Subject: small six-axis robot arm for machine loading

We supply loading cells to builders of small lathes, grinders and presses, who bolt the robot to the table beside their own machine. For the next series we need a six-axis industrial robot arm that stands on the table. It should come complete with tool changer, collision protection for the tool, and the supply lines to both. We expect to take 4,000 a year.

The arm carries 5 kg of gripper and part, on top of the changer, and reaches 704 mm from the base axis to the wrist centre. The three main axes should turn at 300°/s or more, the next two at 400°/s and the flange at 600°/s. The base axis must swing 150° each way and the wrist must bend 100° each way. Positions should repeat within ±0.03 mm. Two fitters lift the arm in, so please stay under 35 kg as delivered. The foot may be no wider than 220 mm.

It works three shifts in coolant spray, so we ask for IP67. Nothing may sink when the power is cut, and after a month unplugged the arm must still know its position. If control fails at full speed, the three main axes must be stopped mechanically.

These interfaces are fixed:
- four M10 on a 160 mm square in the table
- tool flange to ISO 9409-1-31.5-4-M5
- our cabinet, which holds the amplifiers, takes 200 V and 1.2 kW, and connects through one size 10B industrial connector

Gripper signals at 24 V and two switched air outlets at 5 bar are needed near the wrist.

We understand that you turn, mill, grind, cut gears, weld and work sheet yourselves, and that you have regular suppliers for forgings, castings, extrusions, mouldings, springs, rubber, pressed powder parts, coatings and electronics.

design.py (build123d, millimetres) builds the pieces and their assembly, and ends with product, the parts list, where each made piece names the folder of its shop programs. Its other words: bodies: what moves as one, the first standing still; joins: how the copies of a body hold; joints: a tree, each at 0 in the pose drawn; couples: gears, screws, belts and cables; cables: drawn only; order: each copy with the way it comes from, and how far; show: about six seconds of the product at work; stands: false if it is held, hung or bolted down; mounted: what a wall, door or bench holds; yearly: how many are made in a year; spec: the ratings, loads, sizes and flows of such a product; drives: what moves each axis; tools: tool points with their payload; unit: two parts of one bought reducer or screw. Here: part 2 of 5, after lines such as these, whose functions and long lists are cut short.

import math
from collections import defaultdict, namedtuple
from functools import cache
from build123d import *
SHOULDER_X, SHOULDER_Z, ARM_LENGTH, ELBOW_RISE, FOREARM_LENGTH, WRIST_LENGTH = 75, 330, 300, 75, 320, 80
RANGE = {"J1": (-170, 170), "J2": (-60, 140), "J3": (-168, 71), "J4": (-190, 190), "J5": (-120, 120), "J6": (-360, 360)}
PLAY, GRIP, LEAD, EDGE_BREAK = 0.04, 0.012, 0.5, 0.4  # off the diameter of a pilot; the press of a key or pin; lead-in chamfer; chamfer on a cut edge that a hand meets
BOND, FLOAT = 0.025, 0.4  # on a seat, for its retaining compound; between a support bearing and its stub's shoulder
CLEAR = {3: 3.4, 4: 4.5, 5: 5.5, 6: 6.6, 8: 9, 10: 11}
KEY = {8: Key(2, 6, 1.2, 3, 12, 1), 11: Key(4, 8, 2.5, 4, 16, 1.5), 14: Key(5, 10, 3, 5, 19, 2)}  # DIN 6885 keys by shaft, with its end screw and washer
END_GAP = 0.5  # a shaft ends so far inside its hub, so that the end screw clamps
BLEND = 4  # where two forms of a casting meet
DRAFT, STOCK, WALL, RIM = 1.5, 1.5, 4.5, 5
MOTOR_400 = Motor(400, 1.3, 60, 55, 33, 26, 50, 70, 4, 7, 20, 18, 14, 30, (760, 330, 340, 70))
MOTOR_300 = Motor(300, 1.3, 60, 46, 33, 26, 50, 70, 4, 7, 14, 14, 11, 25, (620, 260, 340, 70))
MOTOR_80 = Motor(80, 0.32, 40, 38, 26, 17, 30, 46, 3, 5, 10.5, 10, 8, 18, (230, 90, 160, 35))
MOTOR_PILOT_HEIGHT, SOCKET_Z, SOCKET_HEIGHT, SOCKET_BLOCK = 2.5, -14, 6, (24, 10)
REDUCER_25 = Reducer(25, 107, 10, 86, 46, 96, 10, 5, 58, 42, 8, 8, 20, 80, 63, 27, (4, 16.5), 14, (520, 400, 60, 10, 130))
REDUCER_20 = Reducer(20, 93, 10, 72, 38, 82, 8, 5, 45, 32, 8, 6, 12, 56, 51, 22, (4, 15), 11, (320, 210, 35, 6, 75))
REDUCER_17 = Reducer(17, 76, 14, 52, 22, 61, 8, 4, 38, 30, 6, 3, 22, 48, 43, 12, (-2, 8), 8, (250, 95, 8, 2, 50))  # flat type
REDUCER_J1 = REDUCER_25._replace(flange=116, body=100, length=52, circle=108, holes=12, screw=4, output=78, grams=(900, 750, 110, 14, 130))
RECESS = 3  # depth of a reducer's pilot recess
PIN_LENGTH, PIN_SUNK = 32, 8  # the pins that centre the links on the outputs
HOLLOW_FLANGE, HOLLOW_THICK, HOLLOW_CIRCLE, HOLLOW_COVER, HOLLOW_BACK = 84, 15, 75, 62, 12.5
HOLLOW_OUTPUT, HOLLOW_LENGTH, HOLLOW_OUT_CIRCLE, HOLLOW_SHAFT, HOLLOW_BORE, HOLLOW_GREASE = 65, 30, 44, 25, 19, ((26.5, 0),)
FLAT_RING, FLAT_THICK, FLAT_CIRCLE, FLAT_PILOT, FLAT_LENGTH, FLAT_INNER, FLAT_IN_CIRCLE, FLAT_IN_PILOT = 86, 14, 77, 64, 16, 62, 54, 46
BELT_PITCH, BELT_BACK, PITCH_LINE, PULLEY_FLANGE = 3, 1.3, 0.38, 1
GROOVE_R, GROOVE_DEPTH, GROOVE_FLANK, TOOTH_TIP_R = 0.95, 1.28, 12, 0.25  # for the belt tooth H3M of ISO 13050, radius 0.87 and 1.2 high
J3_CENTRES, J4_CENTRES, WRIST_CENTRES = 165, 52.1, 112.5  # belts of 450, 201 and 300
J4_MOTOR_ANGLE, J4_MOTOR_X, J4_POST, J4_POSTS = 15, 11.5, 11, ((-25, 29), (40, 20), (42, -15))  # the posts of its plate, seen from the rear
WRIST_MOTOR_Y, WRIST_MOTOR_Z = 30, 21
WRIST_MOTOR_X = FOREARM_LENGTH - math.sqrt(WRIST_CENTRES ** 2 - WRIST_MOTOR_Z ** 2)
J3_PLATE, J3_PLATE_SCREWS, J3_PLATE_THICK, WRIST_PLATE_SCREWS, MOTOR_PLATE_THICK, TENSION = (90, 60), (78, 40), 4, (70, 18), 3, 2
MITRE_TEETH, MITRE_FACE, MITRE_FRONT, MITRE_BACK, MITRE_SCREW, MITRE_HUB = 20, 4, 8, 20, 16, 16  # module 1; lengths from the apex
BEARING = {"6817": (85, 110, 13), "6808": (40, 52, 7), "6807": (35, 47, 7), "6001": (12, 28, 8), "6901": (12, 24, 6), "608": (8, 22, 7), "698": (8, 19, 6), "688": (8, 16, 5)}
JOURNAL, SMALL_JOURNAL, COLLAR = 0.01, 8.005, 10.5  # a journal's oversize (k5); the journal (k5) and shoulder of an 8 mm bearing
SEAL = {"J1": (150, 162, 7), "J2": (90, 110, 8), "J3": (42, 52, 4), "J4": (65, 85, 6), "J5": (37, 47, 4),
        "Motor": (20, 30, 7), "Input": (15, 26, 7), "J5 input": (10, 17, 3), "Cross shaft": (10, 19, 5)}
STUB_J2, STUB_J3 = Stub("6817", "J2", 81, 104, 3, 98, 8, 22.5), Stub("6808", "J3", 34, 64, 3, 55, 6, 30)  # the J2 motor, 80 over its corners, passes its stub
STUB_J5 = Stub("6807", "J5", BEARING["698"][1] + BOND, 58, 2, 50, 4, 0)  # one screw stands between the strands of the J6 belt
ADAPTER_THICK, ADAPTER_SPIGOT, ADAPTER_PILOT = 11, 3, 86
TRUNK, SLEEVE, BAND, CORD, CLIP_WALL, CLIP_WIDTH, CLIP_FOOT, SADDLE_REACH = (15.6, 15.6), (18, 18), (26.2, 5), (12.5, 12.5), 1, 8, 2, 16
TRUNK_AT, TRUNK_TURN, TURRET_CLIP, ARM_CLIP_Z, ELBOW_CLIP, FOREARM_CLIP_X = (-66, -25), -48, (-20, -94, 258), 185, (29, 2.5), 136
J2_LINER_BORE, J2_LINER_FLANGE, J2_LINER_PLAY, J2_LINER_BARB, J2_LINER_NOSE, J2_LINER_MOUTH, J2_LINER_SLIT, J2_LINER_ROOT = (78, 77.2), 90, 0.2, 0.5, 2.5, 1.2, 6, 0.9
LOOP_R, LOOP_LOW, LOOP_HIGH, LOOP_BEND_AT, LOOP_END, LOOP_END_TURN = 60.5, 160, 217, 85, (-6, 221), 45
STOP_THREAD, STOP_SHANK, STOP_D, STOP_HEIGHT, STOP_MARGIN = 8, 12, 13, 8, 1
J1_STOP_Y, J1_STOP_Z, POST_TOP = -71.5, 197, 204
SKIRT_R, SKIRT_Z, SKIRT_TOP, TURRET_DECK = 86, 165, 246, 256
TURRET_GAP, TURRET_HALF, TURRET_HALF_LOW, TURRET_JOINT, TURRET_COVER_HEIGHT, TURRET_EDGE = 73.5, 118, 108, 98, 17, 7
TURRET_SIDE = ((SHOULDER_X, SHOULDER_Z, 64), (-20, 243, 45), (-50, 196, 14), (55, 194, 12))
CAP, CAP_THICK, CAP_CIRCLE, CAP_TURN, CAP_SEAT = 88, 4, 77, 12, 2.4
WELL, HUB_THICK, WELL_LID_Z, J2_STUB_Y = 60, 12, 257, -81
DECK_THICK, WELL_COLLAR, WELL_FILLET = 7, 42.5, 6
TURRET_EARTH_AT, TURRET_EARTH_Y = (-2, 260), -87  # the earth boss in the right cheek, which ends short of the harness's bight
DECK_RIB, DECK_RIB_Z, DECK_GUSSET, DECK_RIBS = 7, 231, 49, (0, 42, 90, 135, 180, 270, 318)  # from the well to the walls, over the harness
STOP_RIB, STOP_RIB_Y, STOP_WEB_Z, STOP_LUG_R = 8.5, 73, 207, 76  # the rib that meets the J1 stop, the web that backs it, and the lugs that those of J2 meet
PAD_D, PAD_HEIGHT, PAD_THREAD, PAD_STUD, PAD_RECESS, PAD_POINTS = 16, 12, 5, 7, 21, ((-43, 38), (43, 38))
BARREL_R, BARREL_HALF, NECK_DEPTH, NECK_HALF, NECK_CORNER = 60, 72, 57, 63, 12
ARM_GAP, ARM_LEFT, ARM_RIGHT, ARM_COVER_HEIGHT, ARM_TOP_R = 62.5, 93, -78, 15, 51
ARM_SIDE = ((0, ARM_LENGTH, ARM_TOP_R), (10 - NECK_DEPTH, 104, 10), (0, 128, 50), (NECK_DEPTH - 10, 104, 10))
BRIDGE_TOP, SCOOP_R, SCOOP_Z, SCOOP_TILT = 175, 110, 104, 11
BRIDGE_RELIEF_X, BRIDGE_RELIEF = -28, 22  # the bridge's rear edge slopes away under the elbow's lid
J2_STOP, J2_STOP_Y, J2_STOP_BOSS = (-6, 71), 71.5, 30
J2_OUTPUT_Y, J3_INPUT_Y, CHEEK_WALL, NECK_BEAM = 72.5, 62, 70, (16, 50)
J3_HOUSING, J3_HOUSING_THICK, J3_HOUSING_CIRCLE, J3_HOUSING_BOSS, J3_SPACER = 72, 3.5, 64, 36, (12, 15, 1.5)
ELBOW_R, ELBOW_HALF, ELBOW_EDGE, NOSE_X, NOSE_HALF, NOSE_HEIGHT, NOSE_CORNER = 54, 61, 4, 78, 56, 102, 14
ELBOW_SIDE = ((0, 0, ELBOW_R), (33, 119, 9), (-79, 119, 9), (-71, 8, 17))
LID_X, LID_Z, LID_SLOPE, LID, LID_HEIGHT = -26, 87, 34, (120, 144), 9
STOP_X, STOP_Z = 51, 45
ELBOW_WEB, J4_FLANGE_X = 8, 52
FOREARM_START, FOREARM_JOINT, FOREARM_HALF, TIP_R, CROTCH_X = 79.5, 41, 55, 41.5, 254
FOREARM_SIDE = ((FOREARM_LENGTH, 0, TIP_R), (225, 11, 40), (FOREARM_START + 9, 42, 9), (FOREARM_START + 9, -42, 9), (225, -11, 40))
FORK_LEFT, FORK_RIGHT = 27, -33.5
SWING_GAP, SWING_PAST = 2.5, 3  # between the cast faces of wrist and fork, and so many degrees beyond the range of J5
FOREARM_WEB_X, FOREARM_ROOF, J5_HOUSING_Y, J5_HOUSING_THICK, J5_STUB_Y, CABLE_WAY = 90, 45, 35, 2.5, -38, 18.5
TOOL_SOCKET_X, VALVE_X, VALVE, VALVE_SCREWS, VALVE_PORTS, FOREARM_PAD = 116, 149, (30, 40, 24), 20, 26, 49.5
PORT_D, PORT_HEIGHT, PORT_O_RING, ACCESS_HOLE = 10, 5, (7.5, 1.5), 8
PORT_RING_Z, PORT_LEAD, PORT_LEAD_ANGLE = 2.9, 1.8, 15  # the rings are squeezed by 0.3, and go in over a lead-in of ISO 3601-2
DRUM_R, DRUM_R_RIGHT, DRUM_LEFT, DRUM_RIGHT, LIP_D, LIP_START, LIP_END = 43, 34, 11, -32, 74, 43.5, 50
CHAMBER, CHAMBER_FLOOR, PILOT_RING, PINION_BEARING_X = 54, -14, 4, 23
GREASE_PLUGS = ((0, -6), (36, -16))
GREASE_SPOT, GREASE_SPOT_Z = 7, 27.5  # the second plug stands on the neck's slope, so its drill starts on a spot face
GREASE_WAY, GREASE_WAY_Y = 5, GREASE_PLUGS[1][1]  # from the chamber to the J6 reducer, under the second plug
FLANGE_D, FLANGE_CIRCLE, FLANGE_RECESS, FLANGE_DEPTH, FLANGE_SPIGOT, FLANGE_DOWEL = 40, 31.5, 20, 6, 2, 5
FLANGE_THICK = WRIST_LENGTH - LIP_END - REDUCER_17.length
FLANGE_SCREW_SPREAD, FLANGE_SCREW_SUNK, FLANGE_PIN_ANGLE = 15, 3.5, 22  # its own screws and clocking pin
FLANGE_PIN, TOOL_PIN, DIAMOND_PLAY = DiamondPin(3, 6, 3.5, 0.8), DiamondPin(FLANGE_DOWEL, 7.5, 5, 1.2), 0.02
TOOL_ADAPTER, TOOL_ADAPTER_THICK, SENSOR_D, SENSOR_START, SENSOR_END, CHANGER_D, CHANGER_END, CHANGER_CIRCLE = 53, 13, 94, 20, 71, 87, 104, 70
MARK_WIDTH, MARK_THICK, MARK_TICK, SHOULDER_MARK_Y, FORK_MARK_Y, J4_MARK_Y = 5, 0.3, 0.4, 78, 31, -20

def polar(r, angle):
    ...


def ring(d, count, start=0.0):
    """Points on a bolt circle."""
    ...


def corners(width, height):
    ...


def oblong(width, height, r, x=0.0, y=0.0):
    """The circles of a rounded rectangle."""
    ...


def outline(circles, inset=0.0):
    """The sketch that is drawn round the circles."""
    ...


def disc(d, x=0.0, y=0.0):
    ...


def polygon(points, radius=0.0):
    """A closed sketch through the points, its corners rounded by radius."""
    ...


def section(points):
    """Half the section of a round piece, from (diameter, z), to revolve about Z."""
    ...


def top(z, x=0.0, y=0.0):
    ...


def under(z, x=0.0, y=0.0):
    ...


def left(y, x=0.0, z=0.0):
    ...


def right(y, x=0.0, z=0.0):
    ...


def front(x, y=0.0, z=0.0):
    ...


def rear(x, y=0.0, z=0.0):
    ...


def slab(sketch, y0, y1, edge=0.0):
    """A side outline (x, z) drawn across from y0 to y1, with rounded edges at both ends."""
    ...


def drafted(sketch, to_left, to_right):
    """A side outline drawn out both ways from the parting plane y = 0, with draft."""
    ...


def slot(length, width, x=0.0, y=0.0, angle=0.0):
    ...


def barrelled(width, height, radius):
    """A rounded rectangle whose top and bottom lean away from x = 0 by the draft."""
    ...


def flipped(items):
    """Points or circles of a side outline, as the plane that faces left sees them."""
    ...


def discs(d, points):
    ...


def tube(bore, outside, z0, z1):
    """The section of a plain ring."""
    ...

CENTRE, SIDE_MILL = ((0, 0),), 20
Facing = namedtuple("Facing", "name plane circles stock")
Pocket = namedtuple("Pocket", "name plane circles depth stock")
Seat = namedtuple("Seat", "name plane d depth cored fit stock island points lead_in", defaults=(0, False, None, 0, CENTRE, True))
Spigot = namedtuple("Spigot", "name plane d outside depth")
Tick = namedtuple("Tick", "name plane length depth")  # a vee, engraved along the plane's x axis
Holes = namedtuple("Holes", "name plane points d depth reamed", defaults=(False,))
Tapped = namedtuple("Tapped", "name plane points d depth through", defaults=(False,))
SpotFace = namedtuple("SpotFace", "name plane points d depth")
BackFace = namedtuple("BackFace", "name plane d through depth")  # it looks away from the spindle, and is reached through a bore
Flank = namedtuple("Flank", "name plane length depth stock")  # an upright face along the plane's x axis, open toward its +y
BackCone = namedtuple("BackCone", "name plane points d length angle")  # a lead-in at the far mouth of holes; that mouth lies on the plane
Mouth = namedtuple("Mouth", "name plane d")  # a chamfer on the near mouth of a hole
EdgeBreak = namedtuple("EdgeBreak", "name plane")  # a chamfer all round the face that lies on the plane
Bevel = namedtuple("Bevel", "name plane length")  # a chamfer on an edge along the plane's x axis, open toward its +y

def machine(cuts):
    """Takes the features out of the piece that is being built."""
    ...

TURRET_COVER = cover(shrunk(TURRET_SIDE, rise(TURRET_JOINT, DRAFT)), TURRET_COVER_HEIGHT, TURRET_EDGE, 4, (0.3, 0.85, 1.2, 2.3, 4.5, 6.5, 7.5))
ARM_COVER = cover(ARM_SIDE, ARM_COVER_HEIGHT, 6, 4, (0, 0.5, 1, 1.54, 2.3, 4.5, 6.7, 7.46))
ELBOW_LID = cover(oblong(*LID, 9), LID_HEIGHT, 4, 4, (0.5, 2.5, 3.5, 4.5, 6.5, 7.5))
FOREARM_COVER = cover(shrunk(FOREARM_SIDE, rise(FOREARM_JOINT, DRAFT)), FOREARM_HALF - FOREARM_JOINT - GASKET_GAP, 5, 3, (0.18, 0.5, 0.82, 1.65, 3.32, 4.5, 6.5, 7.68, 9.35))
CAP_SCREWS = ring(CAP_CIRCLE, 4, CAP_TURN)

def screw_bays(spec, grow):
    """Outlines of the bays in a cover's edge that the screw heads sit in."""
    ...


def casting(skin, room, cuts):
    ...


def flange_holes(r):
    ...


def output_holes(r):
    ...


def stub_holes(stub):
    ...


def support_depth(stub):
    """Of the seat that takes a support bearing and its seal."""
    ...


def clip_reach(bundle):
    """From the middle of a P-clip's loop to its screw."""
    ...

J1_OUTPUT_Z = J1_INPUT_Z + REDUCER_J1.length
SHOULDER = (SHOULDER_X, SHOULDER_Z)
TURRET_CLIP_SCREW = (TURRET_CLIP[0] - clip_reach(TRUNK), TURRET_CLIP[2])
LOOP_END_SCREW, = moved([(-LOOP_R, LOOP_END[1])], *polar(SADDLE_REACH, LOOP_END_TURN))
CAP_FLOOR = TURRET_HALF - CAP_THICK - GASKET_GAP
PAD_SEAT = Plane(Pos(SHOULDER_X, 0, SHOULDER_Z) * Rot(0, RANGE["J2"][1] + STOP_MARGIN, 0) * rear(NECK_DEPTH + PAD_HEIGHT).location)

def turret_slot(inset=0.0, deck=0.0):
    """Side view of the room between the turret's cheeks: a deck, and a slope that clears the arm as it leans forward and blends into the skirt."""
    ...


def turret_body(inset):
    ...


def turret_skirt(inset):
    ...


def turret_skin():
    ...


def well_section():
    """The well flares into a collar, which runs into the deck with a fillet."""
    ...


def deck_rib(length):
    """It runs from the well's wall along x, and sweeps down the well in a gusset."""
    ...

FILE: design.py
@cache
def turret_room():
    with BuildPart() as part:
        add(turret_skirt(RIM))
        revolve(tube(SEAL["J1"][1] - 7, 2 * SKIRT_R, SKIRT_Z - 2, SKIRT_Z + 12), mode=Mode.SUBTRACT)
        add(turret_body(WALL))
        add(slab(turret_slot(RIM, DECK_THICK), -TURRET_GAP - 6, TURRET_GAP + 6, 6), mode=Mode.SUBTRACT)
        well = WELL + 2 * RIM
        revolve(well_section(), mode=Mode.SUBTRACT)
        for angle in DECK_RIBS:
            add(deck_rib(TURRET_GAP + 4 if angle == 270 else TURRET_HALF), rotation=(0, 0, angle), mode=Mode.SUBTRACT)
        extrude(right(LOOP_END[0]) * disc(9, *LOOP_END_SCREW), 2 * LOOP_END[0], mode=Mode.SUBTRACT)
        extrude(left(TURRET_GAP, *SHOULDER) * disc(well + 2), 50, mode=Mode.SUBTRACT)
        extrude(left(CAP_FLOOR - 4, *SHOULDER) * disc(CAP + 9), 10, mode=Mode.SUBTRACT)
        extrude(left(CAP_FLOOR - 13, *SHOULDER) * discs(10, CAP_SCREWS), 13, mode=Mode.SUBTRACT)
        extrude(left(J2_STUB_Y - 1, *SHOULDER) * disc(STUB_J2.flange + 20), 8, mode=Mode.SUBTRACT)
        extrude(left(J2_STUB_Y - 2, *SHOULDER) * disc(SEAL["J2"][0] - 2 * STOCK), -TURRET_GAP - J2_STUB_Y + 2)
        for boss in screw_bays(TURRET_COVER, 0.7):
            extrude(right(-TURRET_GAP - 5) * boss, 30, mode=Mode.SUBTRACT)
        extrude(right(-TURRET_GAP) * disc(9, *TURRET_CLIP_SCREW), STOCK - TURRET_GAP - TURRET_CLIP[1], mode=Mode.SUBTRACT)
        extrude(right(-TURRET_GAP) * disc(9, *TURRET_EARTH_AT), STOCK - TURRET_GAP - TURRET_EARTH_Y, mode=Mode.SUBTRACT)
        extrude(PAD_SEAT.offset(PAD_HEIGHT) * discs(PAD_RECESS + 2 * WALL, PAD_POINTS), -PAD_HEIGHT - 15, mode=Mode.SUBTRACT)
        low = J1_STOP_Z - 17
        extrude(left(STOP_RIB_Y, 0, (low + TURRET_DECK) / 2) * outline(oblong(STOP_RIB, TURRET_DECK - low, 2)), TURRET_HALF - STOP_RIB_Y, mode=Mode.SUBTRACT)
        web = [(STOP_RIB, STOP_RIB_Y + 1), (SKIRT_R / 2, TURRET_HALF)]
        extrude(top(STOP_WEB_Z) * polygon([*web, *((-x, y) for x, y in web[::-1])]), RIM, mode=Mode.SUBTRACT)
        extrude(top(J1_OUTPUT_Z + HUB_THICK + STOCK) * disc(WELL), WELL_LID_Z - J1_OUTPUT_Z - HUB_THICK)
    return part.part


TURRET_CUTS = [
    Facing("skirt", under(SKIRT_Z), ((0, 0, SKIRT_R),), STOCK),
    Seat("J1 seal seat", under(SKIRT_Z), SEAL["J1"][1], SEAL["J1"][2], SEAL["J1"][1] - 7, True),
    Seat("J1 hub face", under(J1_OUTPUT_Z - STOCK), WELL + 2 * RIM + 2, STOCK),
    Holes("J1 centring hole", under(J1_OUTPUT_Z), CENTRE, REDUCER_25.centre, HUB_THICK + STOCK, True),
    Holes("J1 screw holes", under(J1_OUTPUT_Z), output_holes(REDUCER_25), CLEAR[8], HUB_THICK + STOCK),
    Seat("well rim", top(WELL_LID_Z + STOCK), CAP + 3, STOCK, WELL),
    Seat("well floor", top(J1_OUTPUT_Z + HUB_THICK + STOCK), WELL - 3, STOCK, REDUCER_25.centre),
    Facing("cover face", right(-TURRET_JOINT), TURRET_SIDE, STOCK),
    Seat("J2 stub face", right(-TURRET_JOINT, *SHOULDER), STUB_J2.flange + 1, TURRET_JOINT + J2_STUB_Y, SEAL["J2"][0] - 2 * STOCK),
    Seat("J2 stub pilot", right(J2_STUB_Y, *SHOULDER), SEAL["J2"][0], 8.5, SEAL["J2"][0] - 2 * STOCK, True),
    Seat("J2 hub face", right(J2_OUTPUT_Y - 1, *SHOULDER), REDUCER_25.output, 1),
    Tapped("J2 stub threads", right(J2_STUB_Y, *SHOULDER), stub_holes(STUB_J2), 3, 7.5, True),
    Tapped("cover threads", right(-TURRET_JOINT), TURRET_COVER.screws, 4, 9),
    Seat("harness clip face", right(TURRET_CLIP[1] - STOCK, *TURRET_CLIP_SCREW), 12, STOCK),
    Tapped("harness clip thread", right(TURRET_CLIP[1]), (TURRET_CLIP_SCREW,), 4, 8),
    Seat("earth face", right(TURRET_EARTH_Y - STOCK, *TURRET_EARTH_AT), 12, STOCK),
    Tapped("earth thread", right(TURRET_EARTH_Y), (TURRET_EARTH_AT,), 4, 8),
    Tapped("saddle thread", right(LOOP_END[0]), (LOOP_END_SCREW,), 4, -2 * LOOP_END[0], True),
    Seat("cap recess", left(TURRET_HALF, *SHOULDER), CAP + 1, TURRET_HALF - CAP_FLOOR, WELL),
    Seat("J2 well floor", left(J2_OUTPUT_Y + HUB_THICK + STOCK, *SHOULDER), WELL - 3, STOCK),
    Holes("J2 centring hole", right(J2_OUTPUT_Y, *SHOULDER), CENTRE, REDUCER_25.centre, HUB_THICK + STOCK, True),
    Holes("J2 screw holes", left(J2_OUTPUT_Y + HUB_THICK, *SHOULDER), output_holes(REDUCER_25), CLEAR[8], HUB_THICK),
    Tapped("cap threads", left(CAP_FLOOR, *SHOULDER), CAP_SCREWS, 3, 8),
    Tapped("well lid threads", top(WELL_LID_Z), CAP_SCREWS, 3, 8),
    Tapped("stop pad threads", PAD_SEAT, PAD_POINTS, PAD_THREAD, PAD_STUD + 1.5),
    Mouth("rim of the cap recess", left(TURRET_HALF, *SHOULDER), CAP + 1),
    EdgeBreak("skirt's rim", under(SKIRT_Z))]


def make_turret():
    return casting(turret_skin(), turret_room(), TURRET_CUTS)


# ---------------------------------------------------------------- upper arm

J2_INPUT_Y = J2_OUTPUT_Y - REDUCER_25.length
J2_WEB_Y = J2_INPUT_Y + REDUCER_25.thick
J3_MOTOR_Z = ARM_LENGTH - J3_CENTRES
BRIDGE_SLOPE = top(BRIDGE_TOP, BRIDGE_RELIEF_X).rotated((0, -BRIDGE_RELIEF, 0))
J3_HOUSING_SCREWS, ARM_CLIP_SCREWS = ring(J3_HOUSING_CIRCLE, 6), ((-clip_reach(BAND), ARM_CLIP_Z),)
# The stop bosses are faced where they pass the turret's cored cheeks and lugs
J2_STOP_FACE = slot(J2_STOP_BOSS + 18, STOP_LUG_R - BARREL_R, 0, (STOP_LUG_R + BARREL_R) / 2)


def scoop(grow=0.0):
    """The hollow in the bridge that clears the folded forearm."""
    return Pos(NECK_DEPTH, 0, SCOOP_Z) * Rot(0, -SCOOP_TILT, 0) * disc(2 * (SCOOP_R + grow), SCOOP_R)


@cache
def arm_skin():
    with BuildPart() as part:
        add(slab(outline(ARM_SIDE), ARM_RIGHT - STOCK, ARM_LEFT + STOCK))
        for side in (front(0), rear(0)):
            extrude(side * outline(oblong(2 * ARM_GAP, 240, 4, 0, BRIDGE_TOP + 120)), 70, taper=-DRAFT, mode=Mode.SUBTRACT)
        extrude(BRIDGE_SLOPE.location * rear(0).location * outline(oblong(2 * ARM_GAP, 30, 4, 0, 15)), 40, mode=Mode.SUBTRACT)
        add(slab(disc(2 * BARREL_R), -BARREL_HALF - STOCK, BARREL_HALF + STOCK))
        extrude(barrelled(2 * NECK_DEPTH, 2 * NECK_HALF, NECK_CORNER), ARM_SIDE[1][1])
        fillet([edge for edge in part.edges(Select.NEW) if edge.center().Z < BARREL_R + 1], 2 * BLEND)
        extrude(top(BARREL_R - 5) * barrelled(J2_STOP_BOSS, 2 * J2_STOP_Y + 2.6, 2), 30)  # bosses for the J2 stops
        extrude(scoop(), 80, both=True, mode=Mode.SUBTRACT)
        with BuildPart():  # pad for the J3 reducer
            extrude(left(J3_INPUT_Y - 3, 0, ARM_LENGTH) * disc(REDUCER_20.flange), 8)
            extrude(top(ARM_LENGTH, 0, J3_INPUT_Y + 8) * barrelled(110, 20, 0), 60, both=True, mode=Mode.INTERSECT)
    return part.part


@cache
def arm_room():
    shoulder = -BARREL_HALF + support_depth(STUB_J2) + 4
    with BuildPart() as part:
        add(slab(outline(ARM_SIDE, WALL), -ARM_GAP - 2, ARM_GAP + 1))
        split(bisect_by=top(BRIDGE_TOP - WALL - 1), keep=Keep.BOTTOM)
        split(bisect_by=BRIDGE_SLOPE.offset(-WALL), keep=Keep.BOTTOM)
        extrude(top(20) * barrelled(2 * (NECK_DEPTH - WALL), 2 * (NECK_HALF - WALL), NECK_CORNER - WALL), ARM_SIDE[1][1] - 20)
        extrude(scoop(WALL), 80, both=True, mode=Mode.SUBTRACT)
        deep, high = NECK_BEAM
        extrude(right(0, NECK_DEPTH) * outline(oblong(2 * deep, 2 * high, 4)), NECK_HALF, both=True, mode=Mode.SUBTRACT)  # a beam behind the face that meets the stop pads
        for end in (left(J2_WEB_Y - STOCK), right(shoulder)):
            extrude(end * disc(2 * BARREL_R), 40, mode=Mode.SUBTRACT)
            extrude(end * polygon(corners(2 * BARREL_R, 84)), 40, mode=Mode.SUBTRACT)
        add(slab(disc(2 * (BARREL_R - WALL)), shoulder, J2_WEB_Y - STOCK, 1.5))
        add(slab(disc(BEARING["6817"][1] - 5), -BARREL_HALF - STOCK, 0))
        add(slab(disc(REDUCER_25.body - 2 * STOCK), 0, BARREL_HALF))
        add(slab(disc(2 * (BARREL_R - WALL)), J2_WEB_Y + 10, BARREL_HALF + STOCK))
        with BuildPart():  # the pockets in both cheeks
            add(slab(outline(ARM_SIDE, RIM), CHEEK_WALL + 1, ARM_LEFT + STOCK))
            add(slab(outline(ARM_SIDE, RIM), ARM_RIGHT - STOCK, -CHEEK_WALL + 1))
            extrude(right(-CHEEK_WALL + 1, 0, ARM_LENGTH) * disc(STUB_J3.flange), 2, mode=Mode.SUBTRACT)
            extrude(right(0) * discs(9, ARM_CLIP_SCREWS), 100, mode=Mode.SUBTRACT)
            for boss in screw_bays(ARM_COVER, 0.7):
                extrude(right(0) * boss, 100, both=True, mode=Mode.SUBTRACT)
        add(slab(disc(REDUCER_20.pilot - 2 * STOCK, 0, ARM_LENGTH), J3_INPUT_Y - 4, CHEEK_WALL + 2))
        add(slab(disc(SEAL["J3"][0] - 2 * STOCK, 0, ARM_LENGTH), -CHEEK_WALL - 2, CHEEK_WALL))
        add(slab(outline(oblong(66, 73, 4, 0, J3_MOTOR_Z - 3)), -CHEEK_WALL - 2, CHEEK_WALL + 2))  # windows for the J3 motor and the harness
    return part.part


ARM_CUTS = [
    Facing("left cover face", left(ARM_LEFT), flipped(ARM_SIDE), STOCK),
    Seat("left end of the barrel", left(BARREL_HALF + STOCK), 2 * BARREL_R + 4, STOCK, 2 * (BARREL_R - WALL)),
    Tapped("J2 reducer threads", left(J2_WEB_Y + 10), flange_holes(REDUCER_25), 5, 10 + STOCK, True),
    Seat("J3 housing face", left(CHEEK_WALL + 1, 0, ARM_LENGTH), J3_HOUSING + 2, 1, REDUCER_20.pilot - 2 * STOCK),
    Seat("J3 screw faces", left(ARM_LEFT, 0, ARM_LENGTH), 9.5, ARM_LEFT - CHEEK_WALL, points=flange_holes(REDUCER_20)),
    Seat("J3 housing pilot", left(CHEEK_WALL, 0, ARM_LENGTH), REDUCER_20.pilot, 11, REDUCER_20.pilot - 2 * STOCK, True),
    BackFace("J3 reducer face", left(J3_INPUT_Y, 0, ARM_LENGTH), REDUCER_20.flange + 1, REDUCER_20.pilot, 4),
    Holes("J3 reducer holes", left(CHEEK_WALL, 0, ARM_LENGTH), flange_holes(REDUCER_20), CLEAR[5], 10),
    Tapped("J3 housing threads", left(CHEEK_WALL, 0, ARM_LENGTH), J3_HOUSING_SCREWS, 3, 5.3),  # blind, over the O-ring
    Pocket("J3 motor plate face", left(CHEEK_WALL + 1, 0, J3_MOTOR_Z), oblong(J3_PLATE[0] + 2, J3_PLATE[1] + 4, 13), 1, 1),
    Tapped("J3 motor plate threads", left(CHEEK_WALL, 0, J3_MOTOR_Z), corners(*J3_PLATE_SCREWS), 4, 7, True),
    Pocket("left stop boss", left(J2_STOP_Y + STOCK), flipped(J2_STOP_FACE), STOCK, STOCK),
    SpotFace("left stop seat", left(J2_STOP_Y + STOCK, *J2_STOP), CENTRE, STOP_D + 1, STOCK),
    Tapped("left stop thread", left(J2_STOP_Y, *J2_STOP), CENTRE, STOP_THREAD, 14, True),
    Tapped("left cover threads", left(ARM_LEFT), flipped(ARM_COVER.screws), 4, 9),
    Facing("right cover face", right(ARM_RIGHT), ARM_SIDE, STOCK),
    Seat("right end of the barrel", right(-BARREL_HALF - STOCK), 2 * BARREL_R + 4, STOCK, BEARING["6817"][1] - 5),
    Seat("way for the J2 reducer", right(-BARREL_HALF), REDUCER_25.flange + 0.6, support_depth(STUB_J2) + 6, BEARING["6817"][1] - 5),
    Seat("J2 bearing seat", right(-BARREL_HALF), BEARING["6817"][1] + BOND, support_depth(STUB_J2), REDUCER_25.flange, True),
    Seat("J2 reducer face", right(J2_WEB_Y - STOCK), REDUCER_25.flange + 0.4, STOCK, REDUCER_25.body - 2 * STOCK),
    Seat("J2 reducer pilot", right(J2_WEB_Y), REDUCER_25.body, 11, REDUCER_25.body - 2 * STOCK, True, lead_in=False),  # the reducer's own chamfer leads in
    Seat("J3 stub face", right(-CHEEK_WALL - 1, 0, ARM_LENGTH), STUB_J3.flange + 2, 1, SEAL["J3"][0] - 2 * STOCK),
    Seat("J3 stub pilot", right(-CHEEK_WALL, 0, ARM_LENGTH), SEAL["J3"][0], 8.5, SEAL["J3"][0] - 2 * STOCK, True),
    Tapped("J3 stub threads", right(-CHEEK_WALL, 0, ARM_LENGTH), stub_holes(STUB_J3), 3, 7.5, True),
    Pocket("right stop boss", right(-J2_STOP_Y - STOCK), J2_STOP_FACE, STOCK, STOCK),
    SpotFace("right stop seat", right(-J2_STOP_Y - STOCK, *J2_STOP), CENTRE, STOP_D + 1, STOCK),
    Tapped("right stop thread", right(-J2_STOP_Y, *J2_STOP), CENTRE, STOP_THREAD, 14, True),
    Tapped("right cover threads", right(ARM_RIGHT), ARM_COVER.screws, 4, 9),
    Tapped("harness clip thread", right(ARM_RIGHT), ARM_CLIP_SCREWS, 4, 8)]


def make_upper_arm():
    return casting(arm_skin(), arm_room(), ARM_CUTS)


# ---------------------------------------------------------------- elbow housing

LID_FACE = Plane((LID_X, 0, LID_Z), (0, -1, 0), (-polar(1, LID_SLOPE)[1], 0, polar(1, LID_SLOPE)[0]))
J3_OUTPUT_Y = J3_INPUT_Y - REDUCER_20.length
J4_POST_FACE = rear(J4_MOTOR_X + MOTOR_PLATE_THICK, 0, ELBOW_RISE)
HOLLOW_HOLES, HOLLOW_OUT_HOLES = ring(HOLLOW_CIRCLE, 8, 22.5), ring(HOLLOW_OUT_CIRCLE, 6, 30)


@cache
def elbow_skin():
    with BuildPart() as part:
        add(drafted(outline(ELBOW_SIDE), ELBOW_HALF, ELBOW_HALF))
        ends = part.faces().sort_by(Axis.Y)
        fillet(ends[0].edges() + ends[-1].edges(), ELBOW_EDGE)
        extrude(front(30, 0, ELBOW_RISE) * barrelled(2 * NOSE_HALF, NOSE_HEIGHT, NOSE_CORNER), NOSE_X + STOCK - 30)
        fillet(part.edges(Select.NEW), 0.9)
        add(drafted(outline(slot(30, 9, LID_X - 7, LID_Z - 14, 100)), ELBOW_HALF + 0.5, ELBOW_HALF + 0.5))  # pads under the lid's middle screws
        add(drafted(disc(STOP_D + 6, STOP_X, STOP_Z), ELBOW_HALF + 1, ELBOW_HALF + 1))
        split(bisect_by=LID_FACE.offset(STOCK), keep=Keep.BOTTOM)
        extrude(right(ELBOW_HALF) * disc(REDUCER_20.flange + 3), ELBOW_HALF - J3_OUTPUT_Y - 1, taper=2, mode=Mode.SUBTRACT)  # the J3 reducer lies in here
    return part.part


@cache
def elbow_room():
    bearing = BEARING[STUB_J3.bearing][1]
    with BuildPart() as part:
        add(drafted(outline(ELBOW_SIDE, 4), ELBOW_HALF - 4, ELBOW_HALF - 4))
        ends = part.faces().sort_by(Axis.Y)
        fillet(ends[0].edges() + ends[-1].edges(), 3)
        extrude(front(30, 0, ELBOW_RISE) * discs(18, corners(2 * (NOSE_HALF - NOSE_CORNER), NOSE_HEIGHT - 2 * NOSE_CORNER - 1)), NOSE_X - 36)
        split(bisect_by=LID_FACE.offset(-RIM), keep=Keep.BOTTOM)
        extrude(LID_FACE.offset(STOCK) * outline(ELBOW_LID.circles, RIM), -RIM - STOCK)
        for boss in screw_bays(ELBOW_LID, 0.7):
            extrude(LID_FACE.offset(-15) * boss, 20, mode=Mode.SUBTRACT)
        extrude(top(40) * outline(oblong(12, 60, 3, -75, -13)), 15)  # the J4 motor drops in past the rim
        extrude(J4_POST_FACE.offset(1) * discs(J4_POST, J4_POSTS), -34, mode=Mode.SUBTRACT)
        extrude(left(J3_OUTPUT_Y - ELBOW_WEB + 2) * disc(2 * ELBOW_R - 4), 60, mode=Mode.SUBTRACT)
        extrude(left(J3_OUTPUT_Y - ELBOW_WEB - 1) * disc(REDUCER_20.output), 4, mode=Mode.SUBTRACT)
        extrude(right(-ELBOW_HALF + 15) * disc(bearing + 7), 15, mode=Mode.SUBTRACT)
        extrude(front(J4_FLANGE_X - 10, 0, ELBOW_RISE) * disc(HOLLOW_FLANGE + 4), 20, mode=Mode.SUBTRACT)
        extrude(front(30, 0, ELBOW_RISE) * disc(HOLLOW_COVER - 2 * STOCK), 30)
        extrude(front(J4_FLANGE_X + STOCK, 0, ELBOW_RISE) * disc(SEAL["J4"][1] - 2 * STOCK), NOSE_X - J4_FLANGE_X)
        extrude(left(-ELBOW_HALF) * disc(bearing - 2 * STOCK), 20)
    return part.part


ELBOW_CUTS = [
    Seat("J3 hub face", left(J3_OUTPUT_Y + 1), REDUCER_20.body + 4, 1),
    Holes("J3 centring hole", left(J3_OUTPUT_Y), CENTRE, REDUCER_20.centre, ELBOW_WEB + 1, True),
    Holes("J3 screw holes", left(J3_OUTPUT_Y), output_holes(REDUCER_20), CLEAR[6], ELBOW_WEB + 1),
    Seat("left stop face", left(ELBOW_HALF + 1, STOP_X, STOP_Z), STOP_D + 5, 1),
    Tapped("left stop thread", left(ELBOW_HALF, STOP_X, STOP_Z), CENTRE, STOP_THREAD, STOP_SHANK + 4),
    Seat("J3 bearing seat", right(-ELBOW_HALF), BEARING["6808"][1] + BOND, support_depth(STUB_J3), BEARING["6808"][1] - 3, True),
    Seat("J3 screw face", right(J3_OUTPUT_Y - ELBOW_WEB - 1), REDUCER_20.output + 1, 1),
    Seat("right stop face", right(-ELBOW_HALF - 1, STOP_X, STOP_Z), STOP_D + 5, 1),
    Tapped("right stop thread", right(-ELBOW_HALF, STOP_X, STOP_Z), CENTRE, STOP_THREAD, STOP_SHANK + 4),
    Facing("nose", front(NOSE_X, 0, ELBOW_RISE), oblong(2 * NOSE_HALF, NOSE_HEIGHT, 9), STOCK),
    Seat("J4 seal seat", front(NOSE_X, 0, ELBOW_RISE), SEAL["J4"][1], NOSE_X - J4_FLANGE_X, HOLLOW_COVER - 2 * STOCK, True),
    Seat("J4 reducer pilot", front(J4_FLANGE_X, 0, ELBOW_RISE), HOLLOW_COVER, 15, HOLLOW_COVER - 2 * STOCK, True),
    Tapped("J4 reducer threads", front(J4_FLANGE_X, 0, ELBOW_RISE), HOLLOW_HOLES, 4, 14, True),
    Facing("lid face", LID_FACE, oblong(LID[0] + 4, LID[1] + 14, 3), STOCK),
    Tapped("lid threads", LID_FACE, ELBOW_LID.screws, 4, 8.5),
    SpotFace("J4 motor plate seats", J4_POST_FACE.offset(1), J4_POSTS, J4_POST + 2, 1),
    Tapped("J4 motor plate threads", J4_POST_FACE, J4_POSTS, 4, 9),
    *(Bevel(f"{side} edge of the lid face", Plane((LID_X, way * ELBOW_HALF, LID_Z), LID_FACE.y_dir * way, LID_FACE.z_dir), LID[1] + 14) for side, way in (("left", 1), ("right", -1))),
    EdgeBreak("nose's rim", front(NOSE_X, 0, ELBOW_RISE))]


def make_elbow_housing():
    return casting(elbow_skin(), elbow_room(), ELBOW_CUTS)


# ---------------------------------------------------------------- forearm

J4_OUTPUT_X = J4_FLANGE_X + HOLLOW_LENGTH
VALVE_HOLES, VALVE_OUTLETS = ring(VALVE_SCREWS, 2), ring(VALVE_PORTS, 2, 90)
CLIP_RIB = left(-CORD[1] / 2 - CLIP_WALL, FOREARM_CLIP_X)


def ring_sweep():
    """The scallop that the J6 ring swings into at the end of J5's range."""
    r, half = LIP_START - SWING_GAP, LIP_D / 2 + SWING_GAP
    with BuildPart() as part:
        extrude(front(r) * disc(2 * half), 60)
        split(bisect_by=Plane.XY, keep=Keep.BOTTOM)
        revolve(polygon([(r, -half), (r + 60, -half), (r + 60, half), (r, half)]), Axis((0, 0, 0), (0, -1, 0)), 40)
    return part.part


@cache
def forearm_skin():
    with BuildPart() as part:
        add(drafted(outline([(x - 2.5 * (x < FOREARM_WEB_X), z, r) for x, z, r in FOREARM_SIDE]), FOREARM_JOINT + STOCK, FOREARM_JOINT + STOCK))
        gap = oblong(200, FORK_LEFT + 0.5 - FORK_RIGHT, 5, CROTCH_X + 100, (FORK_LEFT + 0.5 + FORK_RIGHT) / 2)
        extrude(outline(gap), 60, both=True, mode=Mode.SUBTRACT)
        extrude(left(FORK_LEFT - 1, FOREARM_LENGTH) * disc(FLAT_INNER), 2)
        add([Pos(FOREARM_LENGTH, 0, 0) * Rot(turn, 0, 0) * Rot(0, RANGE["J5"][1] + SWING_PAST, 0) * ring_sweep() for turn in (0, 180)], mode=Mode.SUBTRACT)
    return part.part


@cache
def forearm_room():
    wide = FOREARM_JOINT + STOCK
    with BuildPart() as part:
        add(slab(outline(FOREARM_SIDE, 6), -wide, wide))
        half = [(FOREARM_WEB_X + 1, -60), (CROTCH_X - WALL - 20, -60), (CROTCH_X - WALL, -30)]
        add(slab(polygon([*half, *flipped(half)]), -wide, wide), mode=Mode.INTERSECT)
        for boss in screw_bays(FOREARM_COVER, 0.7):
            extrude(right(0) * boss, wide, both=True, mode=Mode.SUBTRACT)
        for x, y in corners(WRIST_PLATE_SCREWS[0] + 2, 2 * WRIST_MOTOR_Y - 5):  # bars that carry the motor plates
            extrude(outline(oblong(13, 7, 1.5, WRIST_MOTOR_X + x, y)), 60, both=True, mode=Mode.SUBTRACT)
        extrude(CLIP_RIB * outline(oblong(12, 60, 3, 0, 26)), -6, mode=Mode.SUBTRACT)  # rib for the harness clip
    return part.part

def forearm_side_cuts(side, sign):
    """What both sides share: the cover's face and the seat of a motor plate."""
    motor = side(sign * WRIST_MOTOR_Y, WRIST_MOTOR_X, sign * WRIST_MOTOR_Z)
    return [Facing("cover face", side(sign * FOREARM_JOINT), FOREARM_SIDE, STOCK),
            Pocket("motor plate face", motor.offset(FOREARM_JOINT - WRIST_MOTOR_Y), oblong(WRIST_PLATE_SCREWS[0] + 12 + TENSION, 35, 6), FOREARM_JOINT - WRIST_MOTOR_Y, None),
            Tapped("motor plate threads", motor, corners(*WRIST_PLATE_SCREWS), 3, 6, True),
            Tapped("cover threads", side(sign * FOREARM_JOINT), FOREARM_COVER.screws, 3, 7)]


FOREARM_CUTS = [
    *forearm_side_cuts(left, 1),
    Seat("J5 housing recess", left(FOREARM_JOINT, FOREARM_LENGTH), FLAT_INNER + 1, FOREARM_JOINT - J5_HOUSING_Y),
    Seat("J5 housing pilot", left(J5_HOUSING_Y, FOREARM_LENGTH), FLAT_IN_PILOT, 10, 0, True),
    BackFace("J5 reducer face", left(FORK_LEFT, FOREARM_LENGTH), FLAT_INNER + 2, FLAT_IN_PILOT, 4),
    Holes("J5 reducer holes", left(J5_HOUSING_Y, FOREARM_LENGTH), ring(FLAT_IN_CIRCLE, 8), CLEAR[3], 9),
    *forearm_side_cuts(right, -1),
    Seat("J5 stub recess", right(-FOREARM_JOINT, FOREARM_LENGTH), STUB_J5.flange + 1, FOREARM_JOINT + J5_STUB_Y),
    Seat("J5 stub pilot", right(J5_STUB_Y, FOREARM_LENGTH), SEAL["J5"][0], 6, 0, True),
    Tapped("J5 stub threads", right(J5_STUB_Y, FOREARM_LENGTH), stub_holes(STUB_J5), 3, 5, True),
    Facing("rear face", rear(FOREARM_START), oblong(86, 102, 3), 2.5),
    Seat("J4 output pilot", rear(FOREARM_START), HOLLOW_OUTPUT, J4_OUTPUT_X - FOREARM_START, 0, True),
    Holes("cable way", rear(J4_OUTPUT_X), CENTRE, CABLE_WAY, 9),
    Mouth("mouth of the cable way", rear(J4_OUTPUT_X), CABLE_WAY),
    Tapped("harness clip thread", CLIP_RIB, ((0, clip_reach(CORD)),), 4, 6, True),
    Holes("ways to the J4 screws", front(CROTCH_X + 1), HOLLOW_OUT_HOLES, ACCESS_HOLE, WALL + 2),
    Holes("J4 screw holes", rear(J4_OUTPUT_X), HOLLOW_OUT_HOLES, CLEAR[4], 9),
    Flank("J4 screw face", Plane((FOREARM_WEB_X, FOREARM_JOINT, 0), (0, 0, 1), (0, 1, 0)), 54, FOREARM_JOINT + 24, 1),
    Pocket("service pad", top(FOREARM_PAD + 2), oblong(66, 40, 11, (TOOL_SOCKET_X + VALVE_X) / 2 + 2), 2, 1),
    Tapped("tool socket thread", top(FOREARM_PAD, TOOL_SOCKET_X), CENTRE, 16, FOREARM_PAD - FOREARM_ROOF, True),
    Holes("valve screw holes", top(FOREARM_PAD, VALVE_X), VALVE_HOLES, CLEAR[3], FOREARM_PAD - FOREARM_ROOF),
    Holes("valve port holes", top(FOREARM_PAD, VALVE_X), VALVE_OUTLETS + CENTRE, PORT_D, FOREARM_PAD - FOREARM_ROOF, True),
    BackCone("O-ring lead-ins", top(FOREARM_ROOF, VALVE_X), VALVE_OUTLETS + CENTRE, PORT_D, PORT_LEAD, PORT_LEAD_ANGLE)]


def make_forearm():
    return casting(forearm_skin(), forearm_room(), FOREARM_CUTS)


# ---------------------------------------------------------------- wrist body

WRIST_SPIGOT, CROSS_WAY = 2, BEARING[STUB_J5.bearing][1] - 3


@cache
def wrist_skin():
    with BuildPart() as part:
        revolve(section([(0, 0), (60, 0), (LIP_D - 4, LIP_START + 2), (0, LIP_START + 2)]).rotate(Axis.Y, 90), Axis.X)  # neck
        extrude(Plane((0, (DRUM_LEFT + DRUM_RIGHT) / 2, 0), (0, 0, 1), (1, 0, 0)) * barrelled(80, DRUM_LEFT - DRUM_RIGHT - 1, 0), 50, mode=Mode.INTERSECT)
        with BuildSketch():  # drum, with the stock for its spigot
            with BuildLine():
                high, spigot = DRUM_LEFT + 1, -FLAT_PILOT / 2 - 1
                Polyline((-DRUM_R_RIGHT, DRUM_RIGHT - 1), (0, DRUM_RIGHT - 1), (0, high + WRIST_SPIGOT), (spigot, high + WRIST_SPIGOT), (spigot, high), (-DRUM_R, high))
                SagittaArc((-DRUM_R_RIGHT, DRUM_RIGHT - 1), (-DRUM_R, high), 1.5)
            make_face()
        revolve(axis=Axis.Y)
        fillet([edge for edge in part.edges(Select.NEW) if edge.center().Y < 0], BLEND / 2)
        extrude(front(LIP_START) * disc(LIP_D), LIP_END + 1 - LIP_START)
    return part.part


@cache
def wrist_room():  # the mitre gears' chamber
    with BuildPart() as part:
        extrude(left(CHAMBER_FLOOR) * disc(CHAMBER), DRUM_LEFT + WRIST_SPIGOT + 1 - CHAMBER_FLOOR)
        split(bisect_by=front(MITRE_BACK + 0.5), keep=Keep.BOTTOM)
        fillet(part.edges().filter_by(Axis.Y).group_by(Axis.X)[-1], 6)
        fillet(part.faces().sort_by(Axis.Y)[0].edges(), 3)
        add(slab(disc(CROSS_WAY - 6), DRUM_RIGHT - 1, 0))
    return part.part


WRIST_CUTS = [
    Seat("top of the spigot", left(DRUM_LEFT + WRIST_SPIGOT + 1), FLAT_PILOT + 4, 1, 2 * MITRE_BACK),
    Spigot("J5 reducer pilot", left(DRUM_LEFT + WRIST_SPIGOT), FLAT_PILOT - PLAY, FLAT_RING + 0.6, WRIST_SPIGOT),
    Tapped("J5 reducer threads", left(DRUM_LEFT), ring(FLAT_CIRCLE, 8, 22.5), 3, 6.5),
    Seat("right end", right(DRUM_RIGHT - 1), 2 * DRUM_R_RIGHT + 4, 1),
    Seat("way for the cross shaft", right(DRUM_RIGHT), CROSS_WAY, CHAMBER_FLOOR + 2 - DRUM_RIGHT, CROSS_WAY - 6),
    Seat("J5 bearing seat", right(DRUM_RIGHT), BEARING["6807"][1] + BOND, support_depth(STUB_J5), CROSS_WAY, True),
    Facing("J6 face", front(LIP_END), ((0, 0, LIP_D / 2),), 1),
    Holes("way for the pinion shaft", front(LIP_END), CENTRE, 13.5, LIP_END - MITRE_BACK),
    Seat("pilot ring seat", front(LIP_END), REDUCER_17.pilot, PILOT_RING / 2, 13.5, True),
    Seat("pinion bearing seat", front(LIP_END - PILOT_RING / 2), BEARING["688"][1] + BOND, LIP_END - PILOT_RING / 2 - PINION_BEARING_X, 13.5, True),
    Tapped("J6 reducer threads", front(LIP_END), flange_holes(REDUCER_17), 4, 8.5),
    Holes("grease way", front(LIP_END, GREASE_WAY_Y), CENTRE, GREASE_WAY, LIP_END - 10),
    SpotFace("seat of the grease outlet", top(GREASE_SPOT_Z + 5), GREASE_PLUGS[1:], GREASE_SPOT, 5),
    Holes("way to the grease outlet", top(GREASE_SPOT_Z), GREASE_PLUGS[1:], 3.5, GREASE_SPOT_Z - 1),
    Tapped("grease inlet", top(DRUM_R), GREASE_PLUGS[:1], 5, 17, True),
    Tapped("grease outlet", top(GREASE_SPOT_Z), GREASE_PLUGS[1:], 5, 7)]


def make_wrist_body():
    return casting(wrist_skin(), wrist_room(), WRIST_CUTS)


# ---------------------------------------------------------------- turned pieces
# outside and inside run from the low end to the high one, as (diameter, z).

Turned = namedtuple("Turned", "outside inside cuts", defaults=((), ()))


def steps(start, *lengths, bore=False):
    """A stepped contour from (diameter, z at its end), with a lead-in chamfer on each outer corner."""
    points, way = [], -1 if bore else 1
    for k, (d, end) in enumerate(lengths):
        for z, inward, other in ((start, 1, k - 1), (end, -1, k + 1)):
            proud = not 0 <= other < len(lengths) or way * (d - lengths[other][0]) > 1
            points += [(d - way * 0.6, z), (d, z + inward * 0.3)][::inward] if proud else [(d, z)]
        start = end
    return tuple(points)


def turned(spec):
    with BuildPart() as part:
        inside = spec.inside or ((0, spec.outside[0][1]), (0, spec.outside[-1][1]))
        revolve(section([*spec.outside, *inside[::-1]]))
        machine(spec.cuts)
    return part.part


def key_z(d, end, way):
    """The middle of the key near a shaft's end; way points out of that end."""
    return end - way * (KEY[d].length / 2 + 1)


def keyway(d, z):
    return Pocket("keyway", Plane((d / 2, 0, z), (0, 0, 1), (1, 0, 0)), slot(KEY[d].length, KEY[d].width - GRIP), KEY[d].sunk, None)


def end_thread(d, plane):
    return Tapped("end thread", plane, CENTRE, KEY[d].screw, 2 * KEY[d].screw + 2)


def motor_holes(m):
    return ring(m.circle, 4, 45)


# Between the motor of J1 or J2 and its reducer, in the reducer's frame
MOTOR_FACE = -ADAPTER_THICK - ADAPTER_SPIGOT
ADAPTER_SEAL_Z = MOTOR_FACE + MOTOR_PILOT_HEIGHT + 0.5


def adapter_for(r):
    return Turned(steps(MOTOR_FACE, (ADAPTER_PILOT - PLAY, -ADAPTER_THICK), (r.flange, 0), (r.pilot - PLAY, RECESS - 0.5)),
                  steps(MOTOR_FACE, (MOTOR_400.pilot, ADAPTER_SEAL_Z), (SEAL["Motor"][1], ADAPTER_SEAL_Z + SEAL["Motor"][2]), (24, RECESS - 0.5), bore=True),
                  (Holes("reducer screw holes", under(-ADAPTER_THICK), flange_holes(r), CLEAR[r.screw], ADAPTER_THICK), Tapped("motor threads", under(MOTOR_FACE), motor_holes(MOTOR_400), 4, 10.5)))


J1_ADAPTER, MOTOR_ADAPTER = adapter_for(REDUCER_J1), adapter_for(REDUCER_25)


def hollow_stub(stub, length, *seats, mouth=0.3):
    """Its flange lies on z = 0, and it carries a support bearing at -length"""
    bore, _, width = BEARING[stub.bearing]
    inside = (*steps(-length, *seats, (stub.bore, stub.thick), bore=True)[:-2], (stub.bore, stub.thick - mouth), (stub.bore + 2 * mouth, stub.thick))
    return Turned(steps(-length, (bore + JOURNAL, width + FLOAT - length), (SEAL[stub.seal][0] - PLAY, 0), (stub.flange, stub.thick)), inside,
                  (Holes("screw holes", top(stub.thick), stub_holes(stub), CLEAR[3], stub.thick),))


J2_STUB = hollow_stub(STUB_J2, support_depth(STUB_J2) - BARREL_HALF - J2_STUB_Y, mouth=J2_LINER_ROOT)  # its mouth clears the fillet under the liner's flange
J3_STUB = hollow_stub(STUB_J3, support_depth(STUB_J3) - ELBOW_HALF + CHEEK_WALL)
# The J5 stub also houses the cross shaft: a 608 behind the gear, the seal, and a 698 beside the pulley
CROSS_COLLAR_Y = MITRE_BACK + BEARING["608"][2]
J5_STUB = hollow_stub(STUB_J5, support_depth(STUB_J5) + DRUM_RIGHT - J5_STUB_Y, (BEARING["608"][1] + BOND, CROSS_COLLAR_Y + J5_STUB_Y))

# It centres the turret on the output of J1 or J2. Grease goes into the reducer through it, and its thread also draws it
# It is a slip fit, set in retaining compound: on J2 a press would push against the reducer's bearing.
PIN_D = REDUCER_25.centre - BOND
CENTRING_PIN = Turned(steps(0, (PIN_D, PIN_LENGTH)), ((5, 0), (5, PIN_LENGTH)), (Tapped("grease inlet", top(PIN_LENGTH), CENTRE, 6, 12),))

# The input shafts and their housings: z is the link's y, or along the tool axis the wrist's x
J3_PULLEY_Y, WRIST_PULLEY_Y = CHEEK_WALL + MOTOR_300.shoulder, WRIST_MOTOR_Y + MOTOR_80.shoulder
FLAT_CAM = (6, 14)
# J3: a 6901 behind the wave generator, the seal, and a 6001 beside the pulley. The belt is set to 120 N on the shaft.
J3_BEARING_Y, J5_BEARING_Y, PULLEY_BEARING_Y = J3_INPUT_Y - REDUCER_20.cam[0] + J3_SPACER[2], DRUM_LEFT + FLAT_CAM[1], WRIST_PULLEY_Y - BEARING["698"][2]
J3_COLLAR_Y = (J3_BEARING_Y + BEARING["6901"][2], J3_PULLEY_Y - BEARING["6001"][2])
J5_COLLAR_Y = J5_BEARING_Y + BEARING["688"][2]
J3_SHAFT_ENDS = (J3_INPUT_Y - REDUCER_20.cam[1] + END_GAP, CHEEK_WALL + MOTOR_300.end)
J3_HOUSING_FACE, J3_GREASE = top(CHEEK_WALL + J3_HOUSING_THICK), ((0, -24),)
J5_SHAFT_ENDS = (DRUM_LEFT + FLAT_CAM[0] + END_GAP, WRIST_MOTOR_Y + MOTOR_80.end)
PINION_END = LIP_END + REDUCER_17.cam[1] - END_GAP

J3_INPUT_HOUSING = Turned(
    steps(J3_INPUT_Y - RECESS + 0.5, (REDUCER_20.pilot - PLAY, CHEEK_WALL), (J3_HOUSING, CHEEK_WALL + J3_HOUSING_THICK), (J3_HOUSING_BOSS, J3_PULLEY_Y - 0.5)),
    steps(J3_INPUT_Y - RECESS + 0.5, (BEARING["6901"][1] + BOND, J3_COLLAR_Y[0] + 2), (SEAL["Input"][1], J3_COLLAR_Y[1]), (BEARING["6001"][1] + BOND, J3_PULLEY_Y - 0.5), bore=True),
    (Holes("screw holes", J3_HOUSING_FACE, J3_HOUSING_SCREWS, CLEAR[3], J3_HOUSING_THICK), Tapped("grease inlet", J3_HOUSING_FACE, J3_GREASE, 4, 7),
     Holes("grease way", J3_HOUSING_FACE, J3_GREASE, 2.5, CHEEK_WALL + J3_HOUSING_THICK - J3_INPUT_Y + RECESS)))
J5_INPUT_HOUSING = Turned(
    steps(FORK_LEFT - 1.5, (FLAT_IN_PILOT - PLAY, J5_HOUSING_Y), (FLAT_INNER, J5_HOUSING_Y + J5_HOUSING_THICK), (25, WRIST_PULLEY_Y - 0.5)),
    steps(FORK_LEFT - 1.5, (BEARING["688"][1] + BOND, J5_COLLAR_Y + 0.5), (SEAL["J5 input"][1], PULLEY_BEARING_Y), (BEARING["698"][1] + BOND, WRIST_PULLEY_Y - 0.5), bore=True),
    (Holes("screw holes", top(J5_HOUSING_Y + J5_HOUSING_THICK), ring(FLAT_IN_CIRCLE, 8), CLEAR[3], J5_HOUSING_THICK),))
J3_INPUT_SHAFT = Turned(
    steps(J3_SHAFT_ENDS[0], (10.98, J3_BEARING_Y - J3_SPACER[2] + 0.3), (12 + JOURNAL, J3_COLLAR_Y[0]), (SEAL["Input"][0], J3_COLLAR_Y[1]), (12 + JOURNAL, J3_PULLEY_Y - 0.3), (10.98, J3_SHAFT_ENDS[1])), (),
    (keyway(11, key_z(11, J3_SHAFT_ENDS[0], -1)), keyway(11, key_z(11, J3_SHAFT_ENDS[1], 1)), end_thread(11, under(J3_SHAFT_ENDS[0])), end_thread(11, top(J3_SHAFT_ENDS[1]))))
J5_INPUT_SHAFT = Turned(
    steps(J5_SHAFT_ENDS[0], (SMALL_JOURNAL, J5_COLLAR_Y), (SEAL["J5 input"][0], PULLEY_BEARING_Y), (SMALL_JOURNAL, J5_SHAFT_ENDS[1])), (),
    (keyway(8, key_z(8, J5_SHAFT_ENDS[0], -1)), keyway(8, key_z(8, J5_SHAFT_ENDS[1], 1)), end_thread(8, under(J5_SHAFT_ENDS[0])), end_thread(8, top(J5_SHAFT_ENDS[1]))))
CROSS_SHAFT = Turned(
    steps(MITRE_FRONT, (SMALL_JOURNAL, CROSS_COLLAR_Y), (SEAL["Cross shaft"][0], PULLEY_BEARING_Y), (SMALL_JOURNAL, J5_SHAFT_ENDS[1])), (),
    (keyway(8, MITRE_SCREW), keyway(8, key_z(8, J5_SHAFT_ENDS[1], 1)), end_thread(8, top(J5_SHAFT_ENDS[1]))))
PINION_SHAFT = Turned(
    steps(MITRE_FRONT, (SMALL_JOURNAL, PINION_BEARING_X + BEARING["688"][2]), (COLLAR, LIP_END - PILOT_RING / 2 - BEARING["688"][2]), (SMALL_JOURNAL, PINION_END)), (),
    (keyway(8, MITRE_SCREW), keyway(8, key_z(8, PINION_END, 1)), end_thread(8, top(PINION_END))))
# Short, so that the reducer seats on its face. However it is turned, one of its holes lies over the grease way.
J6_PILOT_RING = Turned(steps(0, (REDUCER_17.pilot - PLAY, PILOT_RING - 0.2)), steps(0, (13.5, PILOT_RING - 0.2), bore=True),
                       (Holes("grease holes", top(PILOT_RING), ring(-2 * GREASE_WAY_Y, 10), 7, PILOT_RING),))

# ISO 9409-1-31.5-4-M5; z = 0 is the flange's face
TOOL_SCREWS, TOOL_DOWEL = ring(FLANGE_CIRCLE, 4, 45), ((FLANGE_CIRCLE / 2, 0),)
FLANGE_PIN_AT = (polar(REDUCER_17.out_circle / 2, FLANGE_PIN_ANGLE),)
FLANGE_BACK = 0.3 - FLANGE_THICK - FLANGE_SPIGOT  # the spigot is short of its recess, so that the flange seats on its face
TOOL_FLANGE = Turned(
    steps(FLANGE_BACK, (REDUCER_17.centre - PLAY, -FLANGE_THICK), (FLANGE_D, 0)), steps(FLANGE_BACK, (6, -FLANGE_DEPTH), (FLANGE_RECESS, 0), bore=True),
    (Tapped("tool threads", top(0), TOOL_SCREWS, 5, FLANGE_THICK, True), Holes("dowel hole", top(0), TOOL_DOWEL, FLANGE_DOWEL, FLANGE_THICK, True),
     SpotFace("counterbores", top(0), output_holes(REDUCER_17), 6, FLANGE_SCREW_SUNK), Holes("screw holes", top(0), output_holes(REDUCER_17), CLEAR[3], FLANGE_THICK),
     Holes("clocking hole", top(0), FLANGE_PIN_AT, FLANGE_PIN.d, FLANGE_THICK, True),
     Tick("zero mark", Plane((0, -FLANGE_D / 2, -FLANGE_THICK / 2), (0, 0, 1), (0, -1, 0)), FLANGE_THICK, MARK_THICK)))
TOOL_PLATE = Turned(
    steps(-2.5, (FLANGE_RECESS - PLAY, 0), (TOOL_ADAPTER, TOOL_ADAPTER_THICK)), steps(-2.5, (13.5, TOOL_ADAPTER_THICK - 3), (FLANGE_RECESS, TOOL_ADAPTER_THICK), bore=True),
    (Holes("screw holes", top(TOOL_ADAPTER_THICK), TOOL_SCREWS, CLEAR[5], TOOL_ADAPTER_THICK), Holes("dowel hole", top(TOOL_ADAPTER_THICK), TOOL_DOWEL, FLANGE_DOWEL, TOOL_ADAPTER_THICK, True)))


def make_j1_adapter():
    return turned(J1_ADAPTER)


def make_motor_adapter():
    return turned(MOTOR_ADAPTER)


def make_j2_stub():
    return turned(J2_STUB)


def make_j3_stub():
    return turned(J3_STUB)


def make_j5_stub():
    return turned(J5_STUB)


def make_j3_input_housing():
    return turned(J3_INPUT_HOUSING)


def make_j5_input_housing():
    return turned(J5_INPUT_HOUSING)


def make_j3_input_shaft():
    return turned(J3_INPUT_SHAFT)


def make_j5_input_shaft():
    return turned(J5_INPUT_SHAFT)


def make_cross_shaft():
    return turned(CROSS_SHAFT)


def make_pinion_shaft():
    return turned(PINION_SHAFT)


def make_centring_pin():
    return turned(CENTRING_PIN)


def make_j6_pilot_ring():
    return turned(J6_PILOT_RING)


def make_tool_flange():
    return turned(TOOL_FLANGE)


def make_tool_adapter():
    return turned(TOOL_PLATE)


# ---------------------------------------------------------------- pulleys, cable tube, plates and board

def keyed_bore(d):
    with BuildSketch() as sketch:
        Circle(d / 2)
        if d in KEY:
            Rectangle(d / 2 + KEY[d].width - KEY[d].sunk + 0.2, KEY[d].width + 0.02, align=(Align.MIN, Align.CENTER))
    return sketch.sketch


def pulley_tip(p):
    return p.teeth * BELT_PITCH / math.pi - 2 * PITCH_LINE


def pulley_length(p):
    return p.hub_length + PULLEY_FLANGE + p.width


def pulley_teeth(p):
    groove = outline(((0, 0, GROOVE_R), (1, 0, GROOVE_R + polar(1, GROOVE_FLANK)[1])))
    with BuildSketch() as sketch:
        Circle(pulley_tip(p) / 2)
        with PolarLocations(pulley_tip(p) / 2 - GROOVE_DEPTH + GROOVE_R, p.teeth):
            add(groove, mode=Mode.SUBTRACT)
        fillet(sketch.vertices().filter_by(lambda v: abs(math.hypot(v.X, v.Y) - pulley_tip(p) / 2) < 0.001), TOOTH_TIP_R)
    return sketch.sketch
